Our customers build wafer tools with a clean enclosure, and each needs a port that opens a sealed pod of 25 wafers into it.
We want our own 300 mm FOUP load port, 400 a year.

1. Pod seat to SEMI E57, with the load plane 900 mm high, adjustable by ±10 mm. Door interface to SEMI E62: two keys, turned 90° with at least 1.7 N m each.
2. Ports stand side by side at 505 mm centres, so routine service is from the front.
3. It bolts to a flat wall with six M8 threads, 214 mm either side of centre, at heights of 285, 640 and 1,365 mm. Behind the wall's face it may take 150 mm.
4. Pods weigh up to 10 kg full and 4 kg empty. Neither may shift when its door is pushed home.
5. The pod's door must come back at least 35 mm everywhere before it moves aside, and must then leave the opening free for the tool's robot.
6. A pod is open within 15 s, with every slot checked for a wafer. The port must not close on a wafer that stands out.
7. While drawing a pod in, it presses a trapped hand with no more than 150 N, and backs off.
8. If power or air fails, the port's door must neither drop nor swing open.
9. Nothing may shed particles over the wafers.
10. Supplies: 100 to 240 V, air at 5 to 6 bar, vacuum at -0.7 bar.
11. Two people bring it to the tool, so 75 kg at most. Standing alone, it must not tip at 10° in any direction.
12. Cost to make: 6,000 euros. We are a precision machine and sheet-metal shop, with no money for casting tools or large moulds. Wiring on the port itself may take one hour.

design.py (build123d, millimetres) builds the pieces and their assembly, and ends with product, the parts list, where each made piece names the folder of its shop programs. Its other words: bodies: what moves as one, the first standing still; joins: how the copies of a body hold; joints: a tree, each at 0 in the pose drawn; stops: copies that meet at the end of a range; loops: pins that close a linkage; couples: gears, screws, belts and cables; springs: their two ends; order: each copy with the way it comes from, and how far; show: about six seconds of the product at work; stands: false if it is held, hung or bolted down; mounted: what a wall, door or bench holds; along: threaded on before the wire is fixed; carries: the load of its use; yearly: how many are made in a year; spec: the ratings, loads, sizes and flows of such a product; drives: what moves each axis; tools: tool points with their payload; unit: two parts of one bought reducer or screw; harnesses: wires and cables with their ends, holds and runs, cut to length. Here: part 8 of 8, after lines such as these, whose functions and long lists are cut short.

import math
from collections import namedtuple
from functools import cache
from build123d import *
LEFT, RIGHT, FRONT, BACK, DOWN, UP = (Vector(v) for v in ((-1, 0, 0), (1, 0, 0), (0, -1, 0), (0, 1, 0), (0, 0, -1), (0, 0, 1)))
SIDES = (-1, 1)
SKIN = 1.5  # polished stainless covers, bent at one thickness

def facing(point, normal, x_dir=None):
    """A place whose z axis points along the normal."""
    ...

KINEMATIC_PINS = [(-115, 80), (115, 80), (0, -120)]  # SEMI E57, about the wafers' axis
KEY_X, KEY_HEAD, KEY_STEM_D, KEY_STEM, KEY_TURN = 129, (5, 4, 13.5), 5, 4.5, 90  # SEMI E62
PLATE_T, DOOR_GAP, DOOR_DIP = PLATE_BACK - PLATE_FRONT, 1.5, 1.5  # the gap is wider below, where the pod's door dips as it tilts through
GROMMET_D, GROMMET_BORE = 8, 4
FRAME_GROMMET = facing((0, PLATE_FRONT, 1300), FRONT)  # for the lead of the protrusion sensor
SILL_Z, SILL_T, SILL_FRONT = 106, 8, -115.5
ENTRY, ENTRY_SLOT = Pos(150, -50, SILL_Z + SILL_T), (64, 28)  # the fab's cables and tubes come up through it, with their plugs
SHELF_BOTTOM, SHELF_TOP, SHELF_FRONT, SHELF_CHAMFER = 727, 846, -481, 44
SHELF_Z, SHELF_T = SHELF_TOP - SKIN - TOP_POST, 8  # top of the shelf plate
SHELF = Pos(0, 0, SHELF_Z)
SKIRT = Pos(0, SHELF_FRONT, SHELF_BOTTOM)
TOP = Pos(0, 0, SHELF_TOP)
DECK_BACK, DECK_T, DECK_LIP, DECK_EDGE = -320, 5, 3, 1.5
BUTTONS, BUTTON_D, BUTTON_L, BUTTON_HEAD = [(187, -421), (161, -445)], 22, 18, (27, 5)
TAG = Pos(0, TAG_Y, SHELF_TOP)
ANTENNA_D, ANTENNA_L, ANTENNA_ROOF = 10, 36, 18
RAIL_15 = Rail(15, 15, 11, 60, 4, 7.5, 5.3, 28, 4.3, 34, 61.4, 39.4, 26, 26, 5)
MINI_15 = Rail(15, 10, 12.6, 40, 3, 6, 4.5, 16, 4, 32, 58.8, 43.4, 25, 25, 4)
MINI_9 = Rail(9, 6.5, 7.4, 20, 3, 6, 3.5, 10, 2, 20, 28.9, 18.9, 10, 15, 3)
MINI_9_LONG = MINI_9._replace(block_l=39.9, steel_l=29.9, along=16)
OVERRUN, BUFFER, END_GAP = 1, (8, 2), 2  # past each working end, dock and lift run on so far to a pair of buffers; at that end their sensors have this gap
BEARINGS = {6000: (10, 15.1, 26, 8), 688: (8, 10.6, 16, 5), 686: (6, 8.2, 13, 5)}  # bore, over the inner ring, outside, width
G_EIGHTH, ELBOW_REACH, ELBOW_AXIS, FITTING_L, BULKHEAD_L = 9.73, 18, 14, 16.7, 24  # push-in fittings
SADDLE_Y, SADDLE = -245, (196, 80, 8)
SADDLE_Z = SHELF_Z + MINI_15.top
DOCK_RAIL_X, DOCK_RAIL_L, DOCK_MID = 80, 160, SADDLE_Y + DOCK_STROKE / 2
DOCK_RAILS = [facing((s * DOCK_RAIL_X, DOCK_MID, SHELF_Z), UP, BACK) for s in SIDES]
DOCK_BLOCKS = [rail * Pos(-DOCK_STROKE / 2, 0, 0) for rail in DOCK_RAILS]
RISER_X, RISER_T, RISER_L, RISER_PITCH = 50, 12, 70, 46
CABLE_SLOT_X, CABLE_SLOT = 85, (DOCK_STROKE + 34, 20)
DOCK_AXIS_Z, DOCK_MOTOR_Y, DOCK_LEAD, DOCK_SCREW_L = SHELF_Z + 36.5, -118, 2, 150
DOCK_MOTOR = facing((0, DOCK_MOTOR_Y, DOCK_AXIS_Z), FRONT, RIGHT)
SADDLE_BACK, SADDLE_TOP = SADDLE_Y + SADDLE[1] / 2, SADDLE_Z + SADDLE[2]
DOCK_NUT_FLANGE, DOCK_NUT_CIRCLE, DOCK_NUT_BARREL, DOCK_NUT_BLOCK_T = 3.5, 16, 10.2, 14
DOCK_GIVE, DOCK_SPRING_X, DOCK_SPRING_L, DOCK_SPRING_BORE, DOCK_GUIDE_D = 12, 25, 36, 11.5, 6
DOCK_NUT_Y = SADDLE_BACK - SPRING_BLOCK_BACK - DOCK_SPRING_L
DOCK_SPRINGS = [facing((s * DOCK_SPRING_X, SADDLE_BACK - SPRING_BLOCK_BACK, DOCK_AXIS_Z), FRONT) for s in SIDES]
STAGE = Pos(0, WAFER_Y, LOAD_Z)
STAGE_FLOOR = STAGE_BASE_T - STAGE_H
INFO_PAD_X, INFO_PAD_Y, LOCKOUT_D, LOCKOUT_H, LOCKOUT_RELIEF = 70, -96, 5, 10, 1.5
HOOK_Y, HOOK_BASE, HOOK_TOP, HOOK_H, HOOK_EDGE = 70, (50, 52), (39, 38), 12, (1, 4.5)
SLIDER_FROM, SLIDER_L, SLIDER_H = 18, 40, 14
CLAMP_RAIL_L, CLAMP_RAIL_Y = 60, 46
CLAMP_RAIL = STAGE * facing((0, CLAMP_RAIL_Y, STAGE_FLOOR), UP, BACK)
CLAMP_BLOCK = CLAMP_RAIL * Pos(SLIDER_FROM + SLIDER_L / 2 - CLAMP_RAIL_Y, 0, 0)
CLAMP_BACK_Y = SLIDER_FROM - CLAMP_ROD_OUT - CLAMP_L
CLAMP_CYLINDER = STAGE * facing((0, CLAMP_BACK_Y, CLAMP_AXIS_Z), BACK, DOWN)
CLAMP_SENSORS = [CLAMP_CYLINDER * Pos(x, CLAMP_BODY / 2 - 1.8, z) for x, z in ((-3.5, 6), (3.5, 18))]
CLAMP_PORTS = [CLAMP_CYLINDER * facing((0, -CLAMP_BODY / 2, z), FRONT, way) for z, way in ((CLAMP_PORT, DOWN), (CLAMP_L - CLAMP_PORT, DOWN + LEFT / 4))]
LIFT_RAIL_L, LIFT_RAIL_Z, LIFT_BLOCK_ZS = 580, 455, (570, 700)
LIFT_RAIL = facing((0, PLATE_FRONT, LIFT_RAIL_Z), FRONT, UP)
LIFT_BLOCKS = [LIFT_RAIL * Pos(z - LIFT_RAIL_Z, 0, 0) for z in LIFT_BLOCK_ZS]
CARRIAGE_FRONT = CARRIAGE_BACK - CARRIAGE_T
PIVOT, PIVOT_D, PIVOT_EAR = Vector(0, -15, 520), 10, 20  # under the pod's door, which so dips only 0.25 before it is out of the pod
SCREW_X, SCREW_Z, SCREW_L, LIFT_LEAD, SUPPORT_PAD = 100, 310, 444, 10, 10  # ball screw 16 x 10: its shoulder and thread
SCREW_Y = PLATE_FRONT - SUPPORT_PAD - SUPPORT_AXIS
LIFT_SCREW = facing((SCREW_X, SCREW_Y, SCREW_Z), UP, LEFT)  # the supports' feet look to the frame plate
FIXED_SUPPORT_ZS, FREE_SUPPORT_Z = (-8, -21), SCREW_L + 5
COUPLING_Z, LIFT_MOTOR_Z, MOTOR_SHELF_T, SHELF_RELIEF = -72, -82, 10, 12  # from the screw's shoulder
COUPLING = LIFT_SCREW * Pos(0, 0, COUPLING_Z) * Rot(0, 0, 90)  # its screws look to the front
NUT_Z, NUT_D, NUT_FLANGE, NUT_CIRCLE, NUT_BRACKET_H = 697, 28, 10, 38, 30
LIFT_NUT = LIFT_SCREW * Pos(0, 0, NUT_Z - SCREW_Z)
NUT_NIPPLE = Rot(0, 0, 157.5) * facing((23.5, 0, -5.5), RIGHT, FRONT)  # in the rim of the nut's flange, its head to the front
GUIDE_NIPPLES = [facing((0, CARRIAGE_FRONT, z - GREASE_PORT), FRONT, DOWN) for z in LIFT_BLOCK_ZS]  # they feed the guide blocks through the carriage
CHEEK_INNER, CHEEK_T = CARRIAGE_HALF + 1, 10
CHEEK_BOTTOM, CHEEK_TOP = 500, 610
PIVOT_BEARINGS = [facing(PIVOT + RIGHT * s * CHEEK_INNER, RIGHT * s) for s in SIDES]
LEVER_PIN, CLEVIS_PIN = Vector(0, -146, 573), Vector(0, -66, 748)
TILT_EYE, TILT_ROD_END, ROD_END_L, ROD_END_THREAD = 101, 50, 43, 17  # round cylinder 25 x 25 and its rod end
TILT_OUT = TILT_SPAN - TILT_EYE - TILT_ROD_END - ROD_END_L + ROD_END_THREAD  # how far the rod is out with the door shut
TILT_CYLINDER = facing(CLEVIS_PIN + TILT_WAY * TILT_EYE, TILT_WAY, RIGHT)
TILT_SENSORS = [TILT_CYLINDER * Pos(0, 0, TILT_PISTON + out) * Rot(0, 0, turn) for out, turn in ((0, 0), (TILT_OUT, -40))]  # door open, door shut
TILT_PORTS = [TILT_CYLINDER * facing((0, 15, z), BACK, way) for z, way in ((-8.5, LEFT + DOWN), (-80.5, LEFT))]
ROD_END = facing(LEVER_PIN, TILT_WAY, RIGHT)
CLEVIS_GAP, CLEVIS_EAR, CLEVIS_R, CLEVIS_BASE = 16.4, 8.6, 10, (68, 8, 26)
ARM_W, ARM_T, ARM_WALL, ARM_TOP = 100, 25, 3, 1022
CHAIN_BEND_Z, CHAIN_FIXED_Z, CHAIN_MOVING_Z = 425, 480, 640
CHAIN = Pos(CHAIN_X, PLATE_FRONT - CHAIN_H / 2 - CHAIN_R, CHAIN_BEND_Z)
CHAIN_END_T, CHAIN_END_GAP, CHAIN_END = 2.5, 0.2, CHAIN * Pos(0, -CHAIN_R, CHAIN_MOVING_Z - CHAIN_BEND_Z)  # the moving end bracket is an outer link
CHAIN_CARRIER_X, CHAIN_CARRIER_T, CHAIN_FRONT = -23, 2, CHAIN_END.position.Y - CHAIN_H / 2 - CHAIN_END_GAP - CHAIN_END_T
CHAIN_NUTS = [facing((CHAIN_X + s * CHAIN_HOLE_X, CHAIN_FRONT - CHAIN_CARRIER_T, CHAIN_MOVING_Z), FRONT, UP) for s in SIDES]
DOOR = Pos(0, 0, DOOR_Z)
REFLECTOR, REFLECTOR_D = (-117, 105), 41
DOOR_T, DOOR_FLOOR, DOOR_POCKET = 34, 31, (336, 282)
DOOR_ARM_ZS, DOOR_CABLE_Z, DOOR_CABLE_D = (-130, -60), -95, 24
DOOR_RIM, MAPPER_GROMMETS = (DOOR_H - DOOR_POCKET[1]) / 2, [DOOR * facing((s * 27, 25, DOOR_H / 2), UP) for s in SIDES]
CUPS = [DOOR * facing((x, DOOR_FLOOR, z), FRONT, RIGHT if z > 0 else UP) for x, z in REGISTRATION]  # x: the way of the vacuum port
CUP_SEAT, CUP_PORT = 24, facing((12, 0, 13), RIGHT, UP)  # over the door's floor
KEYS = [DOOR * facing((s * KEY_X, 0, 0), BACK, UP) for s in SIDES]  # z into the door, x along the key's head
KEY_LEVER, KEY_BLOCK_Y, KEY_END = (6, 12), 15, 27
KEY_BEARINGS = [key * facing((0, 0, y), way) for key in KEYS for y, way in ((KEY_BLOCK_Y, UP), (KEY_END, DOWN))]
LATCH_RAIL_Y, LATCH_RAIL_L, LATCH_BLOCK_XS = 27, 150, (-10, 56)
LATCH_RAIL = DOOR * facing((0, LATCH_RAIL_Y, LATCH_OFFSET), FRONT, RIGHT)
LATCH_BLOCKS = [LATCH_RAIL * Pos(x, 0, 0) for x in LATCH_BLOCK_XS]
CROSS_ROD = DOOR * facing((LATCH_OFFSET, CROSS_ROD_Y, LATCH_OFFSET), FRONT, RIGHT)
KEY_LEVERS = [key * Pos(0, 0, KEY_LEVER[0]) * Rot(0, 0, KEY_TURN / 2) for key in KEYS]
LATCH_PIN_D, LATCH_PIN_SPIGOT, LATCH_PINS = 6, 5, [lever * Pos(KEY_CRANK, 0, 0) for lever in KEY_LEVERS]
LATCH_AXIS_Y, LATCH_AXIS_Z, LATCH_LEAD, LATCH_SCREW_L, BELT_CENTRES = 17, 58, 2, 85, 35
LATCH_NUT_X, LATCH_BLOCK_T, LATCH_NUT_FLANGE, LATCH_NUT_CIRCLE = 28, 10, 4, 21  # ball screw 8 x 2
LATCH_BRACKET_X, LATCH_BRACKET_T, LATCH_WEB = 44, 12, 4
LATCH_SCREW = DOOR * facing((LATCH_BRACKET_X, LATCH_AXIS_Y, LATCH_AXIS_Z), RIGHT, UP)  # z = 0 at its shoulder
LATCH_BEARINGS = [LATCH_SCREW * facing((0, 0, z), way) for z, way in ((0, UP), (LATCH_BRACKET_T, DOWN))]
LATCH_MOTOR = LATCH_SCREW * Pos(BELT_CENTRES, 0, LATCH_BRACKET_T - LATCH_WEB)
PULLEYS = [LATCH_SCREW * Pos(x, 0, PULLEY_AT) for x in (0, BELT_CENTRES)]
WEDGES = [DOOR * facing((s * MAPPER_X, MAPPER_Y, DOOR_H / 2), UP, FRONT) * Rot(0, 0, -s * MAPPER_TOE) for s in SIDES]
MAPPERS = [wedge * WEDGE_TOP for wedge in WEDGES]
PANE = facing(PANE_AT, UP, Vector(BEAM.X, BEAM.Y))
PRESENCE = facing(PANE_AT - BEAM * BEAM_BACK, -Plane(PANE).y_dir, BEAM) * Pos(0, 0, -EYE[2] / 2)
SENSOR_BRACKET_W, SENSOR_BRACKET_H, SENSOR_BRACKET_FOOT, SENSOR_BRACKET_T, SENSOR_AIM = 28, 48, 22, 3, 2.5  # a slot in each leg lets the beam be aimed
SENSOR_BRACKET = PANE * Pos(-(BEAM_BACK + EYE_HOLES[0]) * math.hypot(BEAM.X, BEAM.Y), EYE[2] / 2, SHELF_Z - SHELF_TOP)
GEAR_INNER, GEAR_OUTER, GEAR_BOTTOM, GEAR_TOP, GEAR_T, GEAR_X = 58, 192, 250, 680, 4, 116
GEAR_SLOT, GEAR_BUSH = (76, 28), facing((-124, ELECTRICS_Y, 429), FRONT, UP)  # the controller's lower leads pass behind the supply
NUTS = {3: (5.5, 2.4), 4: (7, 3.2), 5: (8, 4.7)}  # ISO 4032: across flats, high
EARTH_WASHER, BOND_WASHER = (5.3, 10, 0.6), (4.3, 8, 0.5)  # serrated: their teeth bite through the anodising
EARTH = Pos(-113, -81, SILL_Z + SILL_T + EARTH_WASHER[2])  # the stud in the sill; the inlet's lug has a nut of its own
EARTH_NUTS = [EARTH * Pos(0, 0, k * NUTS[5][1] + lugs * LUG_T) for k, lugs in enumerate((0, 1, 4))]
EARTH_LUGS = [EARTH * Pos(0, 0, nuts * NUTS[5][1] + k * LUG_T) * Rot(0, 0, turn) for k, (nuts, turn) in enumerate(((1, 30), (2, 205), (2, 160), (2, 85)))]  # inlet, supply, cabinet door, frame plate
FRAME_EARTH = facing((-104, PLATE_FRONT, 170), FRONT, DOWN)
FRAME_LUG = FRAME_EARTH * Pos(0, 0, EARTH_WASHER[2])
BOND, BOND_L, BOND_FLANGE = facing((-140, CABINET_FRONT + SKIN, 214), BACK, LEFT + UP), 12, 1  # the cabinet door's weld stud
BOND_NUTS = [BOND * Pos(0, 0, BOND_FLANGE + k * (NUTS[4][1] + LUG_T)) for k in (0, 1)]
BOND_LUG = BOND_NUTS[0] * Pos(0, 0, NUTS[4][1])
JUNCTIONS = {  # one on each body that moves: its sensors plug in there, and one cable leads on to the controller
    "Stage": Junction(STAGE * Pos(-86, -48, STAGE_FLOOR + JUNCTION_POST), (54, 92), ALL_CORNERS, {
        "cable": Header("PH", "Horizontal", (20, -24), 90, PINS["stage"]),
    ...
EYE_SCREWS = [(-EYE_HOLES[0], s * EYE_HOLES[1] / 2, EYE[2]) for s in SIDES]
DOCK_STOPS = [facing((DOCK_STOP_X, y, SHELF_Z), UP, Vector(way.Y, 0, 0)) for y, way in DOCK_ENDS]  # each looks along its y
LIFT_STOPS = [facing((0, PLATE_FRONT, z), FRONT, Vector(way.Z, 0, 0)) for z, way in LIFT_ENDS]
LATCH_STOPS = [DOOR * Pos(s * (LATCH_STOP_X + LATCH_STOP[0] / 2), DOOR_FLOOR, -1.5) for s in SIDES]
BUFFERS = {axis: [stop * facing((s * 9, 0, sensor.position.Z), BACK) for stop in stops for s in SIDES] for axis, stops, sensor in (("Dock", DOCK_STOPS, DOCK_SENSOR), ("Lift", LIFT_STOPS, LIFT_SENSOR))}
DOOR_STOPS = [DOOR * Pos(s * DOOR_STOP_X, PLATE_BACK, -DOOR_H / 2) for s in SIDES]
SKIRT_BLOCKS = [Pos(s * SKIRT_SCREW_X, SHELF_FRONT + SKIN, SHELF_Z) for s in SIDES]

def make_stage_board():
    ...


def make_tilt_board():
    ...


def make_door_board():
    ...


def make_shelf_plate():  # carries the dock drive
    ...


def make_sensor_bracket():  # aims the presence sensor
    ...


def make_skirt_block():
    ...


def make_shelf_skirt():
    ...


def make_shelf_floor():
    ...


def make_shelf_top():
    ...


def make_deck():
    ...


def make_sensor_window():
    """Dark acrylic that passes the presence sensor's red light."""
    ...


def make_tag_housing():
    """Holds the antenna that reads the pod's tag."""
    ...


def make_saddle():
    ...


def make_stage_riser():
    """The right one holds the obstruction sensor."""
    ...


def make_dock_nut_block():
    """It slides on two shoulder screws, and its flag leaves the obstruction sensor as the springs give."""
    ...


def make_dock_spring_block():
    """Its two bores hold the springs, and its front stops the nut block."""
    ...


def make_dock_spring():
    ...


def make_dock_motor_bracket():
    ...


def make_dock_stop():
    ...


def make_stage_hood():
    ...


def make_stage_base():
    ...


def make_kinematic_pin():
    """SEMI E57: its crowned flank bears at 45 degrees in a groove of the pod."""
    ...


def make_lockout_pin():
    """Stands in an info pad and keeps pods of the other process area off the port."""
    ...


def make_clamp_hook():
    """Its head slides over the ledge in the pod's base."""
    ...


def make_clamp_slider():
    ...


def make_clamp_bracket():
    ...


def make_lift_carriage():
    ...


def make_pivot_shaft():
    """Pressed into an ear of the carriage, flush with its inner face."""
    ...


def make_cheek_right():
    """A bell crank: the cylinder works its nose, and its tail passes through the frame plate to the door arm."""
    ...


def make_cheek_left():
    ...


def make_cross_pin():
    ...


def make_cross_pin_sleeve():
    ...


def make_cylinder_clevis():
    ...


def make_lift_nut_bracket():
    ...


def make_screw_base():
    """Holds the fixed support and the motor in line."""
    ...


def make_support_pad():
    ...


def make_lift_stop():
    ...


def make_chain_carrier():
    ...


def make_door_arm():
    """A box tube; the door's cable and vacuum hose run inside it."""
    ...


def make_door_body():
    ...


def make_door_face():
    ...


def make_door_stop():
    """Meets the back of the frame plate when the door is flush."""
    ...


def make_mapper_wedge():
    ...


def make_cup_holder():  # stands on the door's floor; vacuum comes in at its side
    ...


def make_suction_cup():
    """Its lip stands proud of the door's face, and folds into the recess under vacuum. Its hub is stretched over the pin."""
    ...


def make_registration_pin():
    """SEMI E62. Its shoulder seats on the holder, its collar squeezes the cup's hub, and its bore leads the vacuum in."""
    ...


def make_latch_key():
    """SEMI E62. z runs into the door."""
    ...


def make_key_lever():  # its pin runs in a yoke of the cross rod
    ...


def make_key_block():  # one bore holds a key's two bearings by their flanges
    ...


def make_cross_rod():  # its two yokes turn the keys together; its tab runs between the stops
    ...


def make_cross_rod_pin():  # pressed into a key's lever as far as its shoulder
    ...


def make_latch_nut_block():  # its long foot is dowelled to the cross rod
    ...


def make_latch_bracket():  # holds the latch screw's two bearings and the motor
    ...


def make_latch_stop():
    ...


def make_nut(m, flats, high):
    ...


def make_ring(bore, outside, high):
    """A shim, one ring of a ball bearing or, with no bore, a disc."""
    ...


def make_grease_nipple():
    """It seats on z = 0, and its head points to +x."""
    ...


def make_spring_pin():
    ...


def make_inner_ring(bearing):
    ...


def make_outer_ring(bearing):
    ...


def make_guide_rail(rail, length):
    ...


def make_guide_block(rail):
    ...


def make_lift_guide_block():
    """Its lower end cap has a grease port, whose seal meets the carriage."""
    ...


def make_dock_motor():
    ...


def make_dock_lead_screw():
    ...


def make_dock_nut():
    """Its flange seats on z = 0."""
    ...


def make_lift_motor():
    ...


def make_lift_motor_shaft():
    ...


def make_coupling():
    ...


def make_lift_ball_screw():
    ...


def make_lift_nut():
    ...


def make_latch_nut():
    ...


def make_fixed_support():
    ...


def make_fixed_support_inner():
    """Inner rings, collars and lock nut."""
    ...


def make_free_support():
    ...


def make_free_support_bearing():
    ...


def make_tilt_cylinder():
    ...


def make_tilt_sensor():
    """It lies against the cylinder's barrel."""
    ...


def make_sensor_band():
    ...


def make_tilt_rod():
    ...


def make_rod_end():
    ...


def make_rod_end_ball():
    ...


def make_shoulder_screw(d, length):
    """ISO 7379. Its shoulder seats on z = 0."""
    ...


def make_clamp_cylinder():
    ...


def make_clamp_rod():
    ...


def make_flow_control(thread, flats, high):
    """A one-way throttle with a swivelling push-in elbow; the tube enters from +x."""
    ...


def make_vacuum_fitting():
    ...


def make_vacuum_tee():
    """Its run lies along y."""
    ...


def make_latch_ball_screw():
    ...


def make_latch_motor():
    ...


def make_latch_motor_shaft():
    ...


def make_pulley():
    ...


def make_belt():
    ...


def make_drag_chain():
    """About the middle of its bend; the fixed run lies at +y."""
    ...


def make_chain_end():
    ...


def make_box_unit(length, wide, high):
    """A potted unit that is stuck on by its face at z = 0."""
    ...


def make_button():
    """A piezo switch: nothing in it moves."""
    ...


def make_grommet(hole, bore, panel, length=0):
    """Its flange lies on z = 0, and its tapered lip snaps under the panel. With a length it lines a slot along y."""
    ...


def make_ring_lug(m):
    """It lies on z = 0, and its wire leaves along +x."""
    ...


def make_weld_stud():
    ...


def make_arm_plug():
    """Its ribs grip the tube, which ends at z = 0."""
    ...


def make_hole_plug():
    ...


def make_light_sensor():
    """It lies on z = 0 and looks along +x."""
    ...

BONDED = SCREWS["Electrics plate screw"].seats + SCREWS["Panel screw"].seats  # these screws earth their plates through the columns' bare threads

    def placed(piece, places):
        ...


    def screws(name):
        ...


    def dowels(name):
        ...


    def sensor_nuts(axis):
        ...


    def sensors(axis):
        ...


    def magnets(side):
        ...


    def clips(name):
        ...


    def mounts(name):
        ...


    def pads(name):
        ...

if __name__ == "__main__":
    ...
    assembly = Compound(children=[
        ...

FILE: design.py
        SHELF * make_shelf_plate(),  # Shelf plate-1
        *placed(make_skirt_block(), SKIRT_BLOCKS),  # Skirt block
        SKIRT * make_shelf_skirt(),  # Shelf skirt-1
        Pos(0, 0, SHELF_BOTTOM) * make_shelf_floor(),  # Shelf floor-1
        TOP * make_shelf_top(),  # Shelf top-1
        TOP * make_deck(),  # Deck-1
        TAG * make_tag_housing(),  # Tag housing-1
        TAG * facing((0, 0, ANTENNA_ROOF), DOWN, BACK) * make_box_unit(ANTENNA_L, ANTENNA_D, ANTENNA_D),  # Antenna-1
        *placed(make_button(), [TOP * Pos(x, y) for x, y in BUTTONS]),  # Button
        *placed(make_nut(BUTTON_D, 25, 3), [TOP * Pos(x, y, -DECK_T - 3) for x, y in BUTTONS]),  # Button nut
        *placed(make_hole_plug(), [TOP * Pos(-x, y) for x, y in BUTTONS]),  # Hole plug
        PANE * make_sensor_window(),  # Sensor window-1
        SENSOR_BRACKET * make_sensor_bracket(),  # Sensor bracket-1
        PRESENCE * make_light_sensor(),  # Presence sensor-1
        *placed(make_nut(3, *NUTS[3]), [PRESENCE * Pos(x, y, -SENSOR_BRACKET_T - NUTS[3][1]) for x, y, _ in EYE_SCREWS]),  # Presence nut
        TAG * make_grommet(GROMMET_D, GROMMET_BORE, DECK_T),  # Grommet-1
        FRAME_GROMMET * make_grommet(GROMMET_D, GROMMET_BORE, PLATE_T),  # Frame grommet-1
        GEAR_BUSH * make_grommet(GEAR_SLOT[1], GEAR_SLOT[1] - 3, GEAR_T, GEAR_SLOT[0]),  # Gear bush-1
        ENTRY * make_grommet(ENTRY_SLOT[1], ENTRY_SLOT[1] - 3, SILL_T, ENTRY_SLOT[0]),  # Entry bush-1

        TOP * Pos(CABLE_SLOT_X, DOCK_MID) * make_grommet(CABLE_SLOT[1], CABLE_SLOT[1] - 3, SKIN, CABLE_SLOT[0]),  # Slot bush-1
        DOOR * facing((0, DOOR_FLOOR, DOOR_CABLE_Z), FRONT) * make_grommet(DOOR_CABLE_D, 20, DOOR_T - DOOR_FLOOR),  # Door bush-1
        *placed(make_grommet(GROMMET_D, GROMMET_BORE, DOOR_RIM), MAPPER_GROMMETS),  # Mapper grommet
        *clips("Mains"),  # Mains clip
        *clips("Supply"),  # Supply clip
        *clips("Hinge"),  # Hinge clip
        *clips("Loop"),  # Loop clip
        *clips("Saddle"),  # Saddle clip
        *clips("Cheek"),  # Cheek clip
        *clips("Lamp"),  # Lamp clip
        *mounts("Frame"),  # Frame mount
        *mounts("Sill"),  # Sill mount
        *mounts("Electrics"),  # Electrics mount
        *mounts("Drop"),  # Drop mount
        *mounts("Panel"),  # Panel mount
        *mounts("Pneumatics"),  # Pneumatics mount
        *mounts("Shelf"),  # Shelf mount
        *mounts("Under"),  # Under mount
        *mounts("Stage"),  # Stage mount
        *pads("Door"),  # Door tie mount
        *pads("Hood"),  # Hood tie mount
        *pads("Cabinet"),  # Cabinet tie mount
        *pads("Kick"),  # Kick tie mount
        JUNCTIONS["Stage"].place * make_stage_board(),  # Stage board-1
        JUNCTIONS["Tilt"].place * make_tilt_board(),  # Tilt board-1
        JUNCTIONS["Door"].place * make_door_board(),  # Door board-1
        *placed(make_nut(5, *NUTS[5]), EARTH_NUTS),  # Earth nut
        *placed(make_ring_lug(5), [*EARTH_LUGS, FRAME_LUG]),  # Earth lug
        *placed(make_ring(*EARTH_WASHER), [FRAME_EARTH, EARTH * Pos(0, 0, -EARTH_WASHER[2])]),  # Earth washer
        *placed(make_ring(*BOND_WASHER), [seat * Pos(0, 0, -BOND_WASHER[2]) for seat in BONDED]),  # Bond washer
        BOND * make_weld_stud(),  # Bond stud-1
        *placed(make_nut(4, *NUTS[4]), BOND_NUTS),  # Bond nut
        BOND_LUG * make_ring_lug(4),  # Bond lug-1
        *placed(make_guide_rail(MINI_15, DOCK_RAIL_L), DOCK_RAILS),  # Dock rail
        *placed(make_guide_block(MINI_15), DOCK_BLOCKS),  # Dock guide block
        Pos(0, SADDLE_Y, SADDLE_Z) * make_saddle(),  # Saddle-1
        *placed(make_stage_riser(), [Pos(s * RISER_X, SADDLE_Y, SADDLE_TOP) for s in SIDES]),  # Stage riser
        Pos(0, DOCK_NUT_Y, DOCK_AXIS_Z) * make_dock_nut_block(),  # Dock nut block-1
        Pos(0, SADDLE_BACK, SADDLE_TOP) * make_dock_spring_block(),  # Dock spring block-1
        *placed(make_dock_spring(), DOCK_SPRINGS),  # Dock spring
        *placed(make_shoulder_screw(DOCK_GUIDE_D, DOCK_SPRING_L + DOCK_NUT_BLOCK_T), DOCK_SPRINGS),  # Dock guide screw
        Pos(0, DOCK_MOTOR_Y, SHELF_Z) * make_dock_motor_bracket(),  # Dock motor bracket-1
        DOCK_MOTOR * make_dock_motor(),  # Dock motor-1
        DOCK_MOTOR * make_dock_lead_screw(),  # Dock lead screw-1
        DOCK_MOTOR * Pos(0, 0, DOCK_MOTOR_Y - DOCK_NUT_Y) * make_dock_nut(),  # Dock nut-1
        *placed(make_dock_stop(), DOCK_STOPS),  # Dock stop
        STAGE * make_stage_base(),  # Stage base-1
        STAGE * make_stage_hood(),  # Stage hood-1
        *placed(make_kinematic_pin(), [STAGE * Pos(x, y) for x, y in KINEMATIC_PINS]),  # Kinematic pin
        STAGE * Pos(INFO_PAD_X, INFO_PAD_Y) * make_lockout_pin(),  # Lockout pin-1
        CLAMP_RAIL * make_guide_rail(MINI_9, CLAMP_RAIL_L),  # Clamp rail-1
        CLAMP_BLOCK * make_guide_block(MINI_9_LONG),  # Clamp guide block-1
        STAGE * Pos(0, SLIDER_FROM, STAGE_FLOOR + MINI_9.top) * make_clamp_slider(),  # Clamp slider-1
        STAGE * Pos(0, HOOK_Y, 0) * make_clamp_hook(),  # Clamp hook-1
        STAGE * Pos(0, CLAMP_BACK_Y, STAGE_FLOOR) * make_clamp_bracket(),  # Clamp bracket-1
        CLAMP_CYLINDER * make_clamp_cylinder(),  # Clamp cylinder-1
        CLAMP_CYLINDER * make_clamp_rod(),  # Clamp rod-1
        *placed(make_flow_control(5, 8, 26), CLAMP_PORTS),  # Clamp flow control
        LIFT_RAIL * make_guide_rail(RAIL_15, LIFT_RAIL_L),  # Lift rail-1
        *placed(make_lift_guide_block(), LIFT_BLOCKS),  # Lift guide block
        *placed(make_grease_nipple(), GUIDE_NIPPLES),  # Guide nipple
        Pos(PIVOT) * make_lift_carriage(),  # Lift carriage-1
        *placed(make_lift_stop(), LIFT_STOPS),  # Lift stop
        LIFT_SCREW * make_lift_ball_screw(),  # Lift ball screw-1
        LIFT_NUT * make_lift_nut(),  # Lift nut-1
        LIFT_NUT * NUT_NIPPLE * make_grease_nipple(),  # Nut nipple-1
        Pos(SCREW_X, SCREW_Y, NUT_Z) * make_lift_nut_bracket(),  # Lift nut bracket-1
        LIFT_SCREW * make_fixed_support(),  # Fixed support-1
        LIFT_SCREW * make_fixed_support_inner(),  # Fixed support inner-1
        LIFT_SCREW * make_screw_base(),  # Screw base-1
        LIFT_SCREW * Pos(0, 0, FREE_SUPPORT_Z) * make_free_support(),  # Free support-1
        LIFT_SCREW * Pos(0, 0, SCREW_L + 4) * make_free_support_bearing(),  # Free support bearing-1
        LIFT_SCREW * Pos(0, 0, FREE_SUPPORT_Z) * make_support_pad(),  # Support pad-1
        COUPLING * make_coupling(),  # Coupling-1
        LIFT_SCREW * Pos(0, 0, LIFT_MOTOR_Z) * make_lift_motor(),  # Lift motor-1
        LIFT_SCREW * Pos(0, 0, LIFT_MOTOR_Z) * make_lift_motor_shaft(),  # Lift motor shaft-1
        CHAIN * make_drag_chain(),  # Drag chain-1
        CHAIN_END * make_chain_end(),  # Chain end-1
        *placed(make_nut(3, *NUTS[3]), CHAIN_NUTS),  # Chain nut
        Pos(CHAIN_CARRIER_X, CARRIAGE_FRONT, CHAIN_MOVING_Z) * make_chain_carrier(),  # Chain carrier-1
        *placed(make_pivot_shaft(), PIVOT_BEARINGS),  # Pivot shaft
        *placed(make_ring(PIVOT_D, 14, 1), [place * Pos(0, 0, -1) for place in PIVOT_BEARINGS]),  # Pivot shim
        *placed(make_inner_ring(6000), PIVOT_BEARINGS),  # Pivot inner ring
        *placed(make_outer_ring(6000), PIVOT_BEARINGS),  # Pivot outer ring
        Pos(PIVOT + LEFT * CHEEK_INNER) * make_cheek_left(),  # Cheek left-1
        Pos(PIVOT + RIGHT * CHEEK_INNER) * make_cheek_right(),  # Cheek right-1
        facing(LEVER_PIN, RIGHT) * make_cross_pin(),  # Cross pin-1
        *placed(make_cross_pin_sleeve(), [facing(LEVER_PIN, RIGHT * s) for s in SIDES]),  # Cross pin sleeve
        Pos(CLEVIS_PIN) * make_cylinder_clevis(),  # Cylinder clevis-1
        facing(CLEVIS_PIN + LEFT * CLEVIS_GAP / 2, RIGHT) * make_shoulder_screw(8, CLEVIS_GAP + CLEVIS_EAR),  # Shoulder screw-1
        TILT_CYLINDER * make_tilt_cylinder(),  # Tilt cylinder-1
        TILT_CYLINDER * Pos(0, 0, TILT_OUT) * make_tilt_rod(),  # Tilt rod-1
        *placed(make_flow_control(G_EIGHTH, 13, 32), TILT_PORTS),  # Tilt flow control
        ROD_END * Pos(0, 0, -ROD_END_L - 5) * make_nut(10, 16, 5),  # Jam nut-1
        ROD_END * make_rod_end(),  # Rod end-1
        facing(LEVER_PIN, RIGHT) * make_rod_end_ball(),  # Rod end ball-1
        Pos(0, DOOR_T, CHEEK_BOTTOM) * make_door_arm(),  # Door arm-1
        Pos(0, DOOR_T + ARM_T / 2, ARM_TOP) * make_arm_plug(),  # Arm plug-1
        DOOR * make_door_body(),  # Door body-1
        DOOR * make_door_face(),  # Door face-1
        *placed(make_door_stop(), DOOR_STOPS),  # Door stop
        *magnets("Door"),  # Door magnet
        *magnets("Frame"),  # Frame magnet
        *placed(make_mapper_wedge(), WEDGES),  # Mapper wedge
        DOOR * facing((REFLECTOR[0], 1, REFLECTOR[1]), FRONT) * make_ring(0, REFLECTOR_D, 1),  # Reflector-1
        *placed(make_light_sensor(), MAPPERS),  # Mapper
        *placed(make_cup_holder(), CUPS),  # Cup holder
        *placed(make_suction_cup(), [cup * Pos(0, 0, CUP_SEAT) for cup in CUPS]),  # Suction cup
        *placed(make_registration_pin(), [cup * Pos(0, 0, CUP_SEAT) for cup in CUPS]),  # Registration pin
        CUPS[0] * CUP_PORT * make_vacuum_fitting(),  # Vacuum fitting-1
        CUPS[1] * CUP_PORT * make_vacuum_tee(),  # Vacuum tee-1
        *placed(make_latch_key(), KEYS),  # Latch key
        *placed(make_key_block(), KEYS),  # Key block
        *placed(make_key_lever(), KEY_LEVERS),  # Key lever
        *placed(make_spring_pin(), [key * Rot(0, 0, KEY_TURN / 2) * facing((0, 8, sum(KEY_LEVER) / 2), BACK) for key in KEYS]),  # Key pin
        *placed(make_inner_ring(688), KEY_BEARINGS),  # Key inner ring
        *placed(make_outer_ring(688), KEY_BEARINGS),  # Key outer ring
        *placed(make_ring(8, 10, 2), [key * Pos(0, 0, KEY_BLOCK_Y + BEARINGS[688][3]) for key in KEYS]),  # Key spacer
        LATCH_RAIL * make_guide_rail(MINI_9, LATCH_RAIL_L),  # Latch rail-1
        *placed(make_guide_block(MINI_9), LATCH_BLOCKS),  # Latch guide block
        CROSS_ROD * make_cross_rod(),  # Cross rod-1
        *placed(make_cross_rod_pin(), LATCH_PINS),  # Cross rod pin
        *placed(make_latch_stop(), LATCH_STOPS),  # Latch stop
        DOOR * Pos(LATCH_NUT_X, LATCH_AXIS_Y, LATCH_AXIS_Z) * make_latch_nut_block(),  # Latch nut block-1
        DOOR * facing((LATCH_NUT_X, LATCH_AXIS_Y, LATCH_AXIS_Z), LEFT, UP) * make_latch_nut(),  # Latch nut-1
        LATCH_SCREW * make_latch_ball_screw(),  # Latch ball screw-1
        LATCH_SCREW * make_latch_bracket(),  # Latch bracket-1
        *placed(make_inner_ring(686), LATCH_BEARINGS),  # Latch inner ring
        *placed(make_outer_ring(686), LATCH_BEARINGS),  # Latch outer ring
        LATCH_SCREW * Pos(0, 0, BEARINGS[686][3]) * make_ring(6, 8, 2),  # Latch spacer-1
        LATCH_SCREW * Pos(0, 0, LATCH_BRACKET_T) * make_ring(6, 8, 1),  # Latch shim-1
        LATCH_SCREW * Pos(0, 0, LATCH_BRACKET_T + 1) * make_nut(6, 10, 3),  # Latch lock nut-1
        LATCH_MOTOR * make_latch_motor(),  # Latch motor-1
        LATCH_MOTOR * make_latch_motor_shaft(),  # Latch motor shaft-1
        *placed(make_pulley(), PULLEYS),  # Pulley
        PULLEYS[0] * Pos(0, 0, 11.5) * make_belt(),  # Latch belt-1
        *sensors("Pod"),  # Pod sensor
        *sensor_nuts("Pod"),  # Pod sensor nut
        *sensors("Dock"),  # Dock sensor
        *sensor_nuts("Dock"),  # Dock sensor nut
        *sensors("Obstruction"),  # Obstruction sensor
        *sensor_nuts("Obstruction"),  # Obstruction sensor nut
        *placed(make_ring(0, *BUFFER), BUFFERS["Dock"]),  # Dock buffer
        *placed(make_ring(0, *BUFFER), BUFFERS["Lift"]),  # Lift buffer
        *sensors("Lift"),  # Lift sensor
        *sensor_nuts("Lift"),  # Lift sensor nut
        *sensors("Latch"),  # Latch sensor
        *sensor_nuts("Latch"),  # Latch sensor nut
        *placed(make_tilt_sensor(), TILT_SENSORS),  # Tilt sensor
        *placed(make_sensor_band(), TILT_SENSORS),  # Sensor band
        *placed(make_ring(0, 4, 20), CLAMP_SENSORS),  # Clamp sensor
        *screws("Column screw"),  # Column screw
        *screws("Sill screw"),  # Sill screw
        *screws("Sill wing screw"),  # Sill wing screw
        *screws("Kick panel screw"),  # Kick panel screw
        *screws("Mounting bar screw"),  # Mounting bar screw
        *screws("Side cover screw"),  # Side cover screw
        *screws("Surround screw"),  # Surround screw
        *screws("Cover standoff"),  # Cover standoff
        *screws("Cover screw"),  # Cover screw
        *screws("Lamp standoff"),  # Lamp standoff
        *screws("Lamp screw"),  # Lamp screw
        *screws("Guard screw"),  # Guard screw
        *screws("Protrusion sensor screw"),  # Protrusion sensor screw
        *screws("Bracket bolt"),  # Bracket bolt
        *screws("Bracket top screw"),  # Bracket top screw
        *screws("Base bolt"),  # Base bolt
        *screws("Rail block screw"),  # Rail block screw
        *screws("Foot block screw"),  # Foot block screw
        *screws("Jack screw"),  # Jack screw
        *screws("Axle screw"),  # Axle screw
        *screws("Tray block screw"),  # Tray block screw
        *screws("Tray screw"),  # Tray screw
        *screws("Hinge screw"),  # Hinge screw
        *screws("Lock cam screw"),  # Lock cam screw
        *screws("Keeper screw"),  # Keeper screw
        *screws("Stay bracket screw"),  # Stay bracket screw
        *screws("Stay pivot screw"),  # Stay pivot screw
        *screws("Stay slide screw"),  # Stay slide screw
        *screws("Interlock screw"),  # Interlock screw
        *screws("Service screw"),  # Service screw
        *screws("Service socket screw"),  # Service socket screw
        *screws("Shelf bracket screw"),  # Shelf bracket screw
        *screws("Shelf edge screw"),  # Shelf edge screw
        *screws("Shelf plate screw"),  # Shelf plate screw
        *screws("Shelf floor screw"),  # Shelf floor screw
        *screws("Skirt block screw"),  # Skirt block screw
        *screws("Skirt screw"),  # Skirt screw
        *screws("Top standoff"),  # Top standoff
        *screws("Top rest"),  # Top rest
        *screws("Top screw"),  # Top screw
        *screws("Deck standoff"),  # Deck standoff
        *screws("Deck screw"),  # Deck screw
        *screws("Tag screw"),  # Tag screw
        *screws("Sensor bracket screw"),  # Sensor bracket screw
        *screws("Presence sensor screw"),  # Presence sensor screw
        *screws("Dock rail screw"),  # Dock rail screw
        *screws("Saddle screw"),  # Saddle screw
        *screws("Riser screw"),  # Riser screw
        *screws("Spring block screw"),  # Spring block screw
        *screws("Dock nut screw"),  # Dock nut screw
        *screws("Dock motor screw"),  # Dock motor screw
        *screws("Dock bracket screw"),  # Dock bracket screw
        *screws("Dock stop screw"),  # Dock stop screw
        *screws("Stage screw"),  # Stage screw
        *screws("Hood screw"),  # Hood screw
        *screws("Pin screw"),  # Pin screw
        *screws("Info pad plug"),  # Info pad plug
        *screws("Nose plug"),  # Nose plug
        *screws("Clamp rail screw"),  # Clamp rail screw
        *screws("Slider screw"),  # Slider screw
        *screws("Clamp rod screw"),  # Clamp rod screw
        *screws("Clamp cylinder screw"),  # Clamp cylinder screw
        *screws("Clamp bracket screw"),  # Clamp bracket screw
        *screws("Hook screw"),  # Hook screw
        *screws("Lift rail screw"),  # Lift rail screw
        *screws("Carriage screw"),  # Carriage screw
        *screws("Lift stop screw"),  # Lift stop screw
        *screws("Support screw"),  # Support screw
        *screws("Screw base screw"),  # Screw base screw
        *screws("Lift motor screw"),  # Lift motor screw
        *screws("Coupling screw"),  # Coupling screw
        *screws("Lift nut screw"),  # Lift nut screw
        *screws("Nut bracket screw"),  # Nut bracket screw
        *screws("Clevis screw"),  # Clevis screw
        *screws("Cross pin screw"),  # Cross pin screw
        *screws("Arm screw"),  # Arm screw
        *screws("Chain screw"),  # Chain screw
        *screws("Chain end screw"),  # Chain end screw
        *screws("Chain carrier screw"),  # Chain carrier screw
        *screws("Door screw"),  # Door screw
        *screws("Face screw"),  # Face screw
        *screws("Key block screw"),  # Key block screw
        *screws("Key screw"),  # Key screw
        *screws("Holder screw"),  # Holder screw
        *screws("Latch rail screw"),  # Latch rail screw
        *screws("Cross rod screw"),  # Cross rod screw
        *screws("Latch block screw"),  # Latch block screw
        *screws("Latch nut screw"),  # Latch nut screw
        *screws("Latch bracket screw"),  # Latch bracket screw
        *screws("Latch motor screw"),  # Latch motor screw
        *screws("Pulley set screw"),  # Pulley set screw
        *screws("Latch stop screw"),  # Latch stop screw
        *screws("Door stop screw"),  # Door stop screw
        *screws("Mapper screw"),  # Mapper screw
        *screws("Wedge screw"),  # Wedge screw
        *screws("Electrics plate screw"),  # Electrics plate screw
        *screws("Panel screw"),  # Panel screw
        *screws("Pneumatics plate screw"),  # Pneumatics plate screw
        *screws("Supply screw"),  # Supply screw
        *screws("Controller standoff"),  # Controller standoff
        *screws("Controller screw"),  # Controller screw
        *screws("Air unit screw"),  # Air unit screw
        *screws("Inlet screw"),  # Inlet screw
        *screws("Socket screw"),  # Socket screw
        *screws("Earth screw"),  # Earth screw
        *screws("Frame earth screw"),  # Frame earth screw
        *screws("Mains clip screw"),  # Mains clip screw
        *screws("Supply clip screw"),  # Supply clip screw
        *screws("Hinge clip screw"),  # Hinge clip screw
        *screws("Loop clip screw"),  # Loop clip screw
        *screws("Saddle clip screw"),  # Saddle clip screw
        *screws("Cheek clip screw"),  # Cheek clip screw
        *screws("Lamp clip screw"),  # Lamp clip screw
        *screws("Mains clip standoff"),  # Mains clip standoff
        *screws("Hinge clip standoff"),  # Hinge clip standoff
        *screws("Loop clip standoff"),  # Loop clip standoff
        *screws("Frame mount screw"),  # Frame mount screw
        *screws("Sill mount screw"),  # Sill mount screw
        *screws("Electrics mount screw"),  # Electrics mount screw
        *screws("Drop mount screw"),  # Drop mount screw
        *screws("Panel mount screw"),  # Panel mount screw
        *screws("Pneumatics mount screw"),  # Pneumatics mount screw
        *screws("Shelf mount screw"),  # Shelf mount screw
        *screws("Under mount screw"),  # Under mount screw
        *screws("Stage mount screw"),  # Stage mount screw
        *screws("Stage board standoff"),  # Stage board standoff
        *screws("Tilt board standoff"),  # Tilt board standoff
        *screws("Stage board screw"),  # Stage board screw
        *screws("Tilt board screw"),  # Tilt board screw
        *screws("Door board screw"),  # Door board screw
        *dowels("Lift rail dowel"),  # Lift rail dowel
        *dowels("Screw base dowel"),  # Screw base dowel
        *dowels("Nut bracket dowel"),  # Nut bracket dowel
        *dowels("Shelf dowel"),  # Shelf dowel
        *dowels("Dock rail dowel"),  # Dock rail dowel
        *dowels("Dock bracket dowel"),  # Dock bracket dowel
        *dowels("Riser dowel"),  # Riser dowel
        *dowels("Stage dowel"),  # Stage dowel
        *dowels("Key block dowel"),  # Key block dowel
        *dowels("Latch block dowel"),  # Latch block dowel
        *dowels("Left arm dowel"),  # Left arm dowel
        *dowels("Right arm dowel"),  # Right arm dowel
        *dowels("Door dowel"),  # Door dowel
    ])
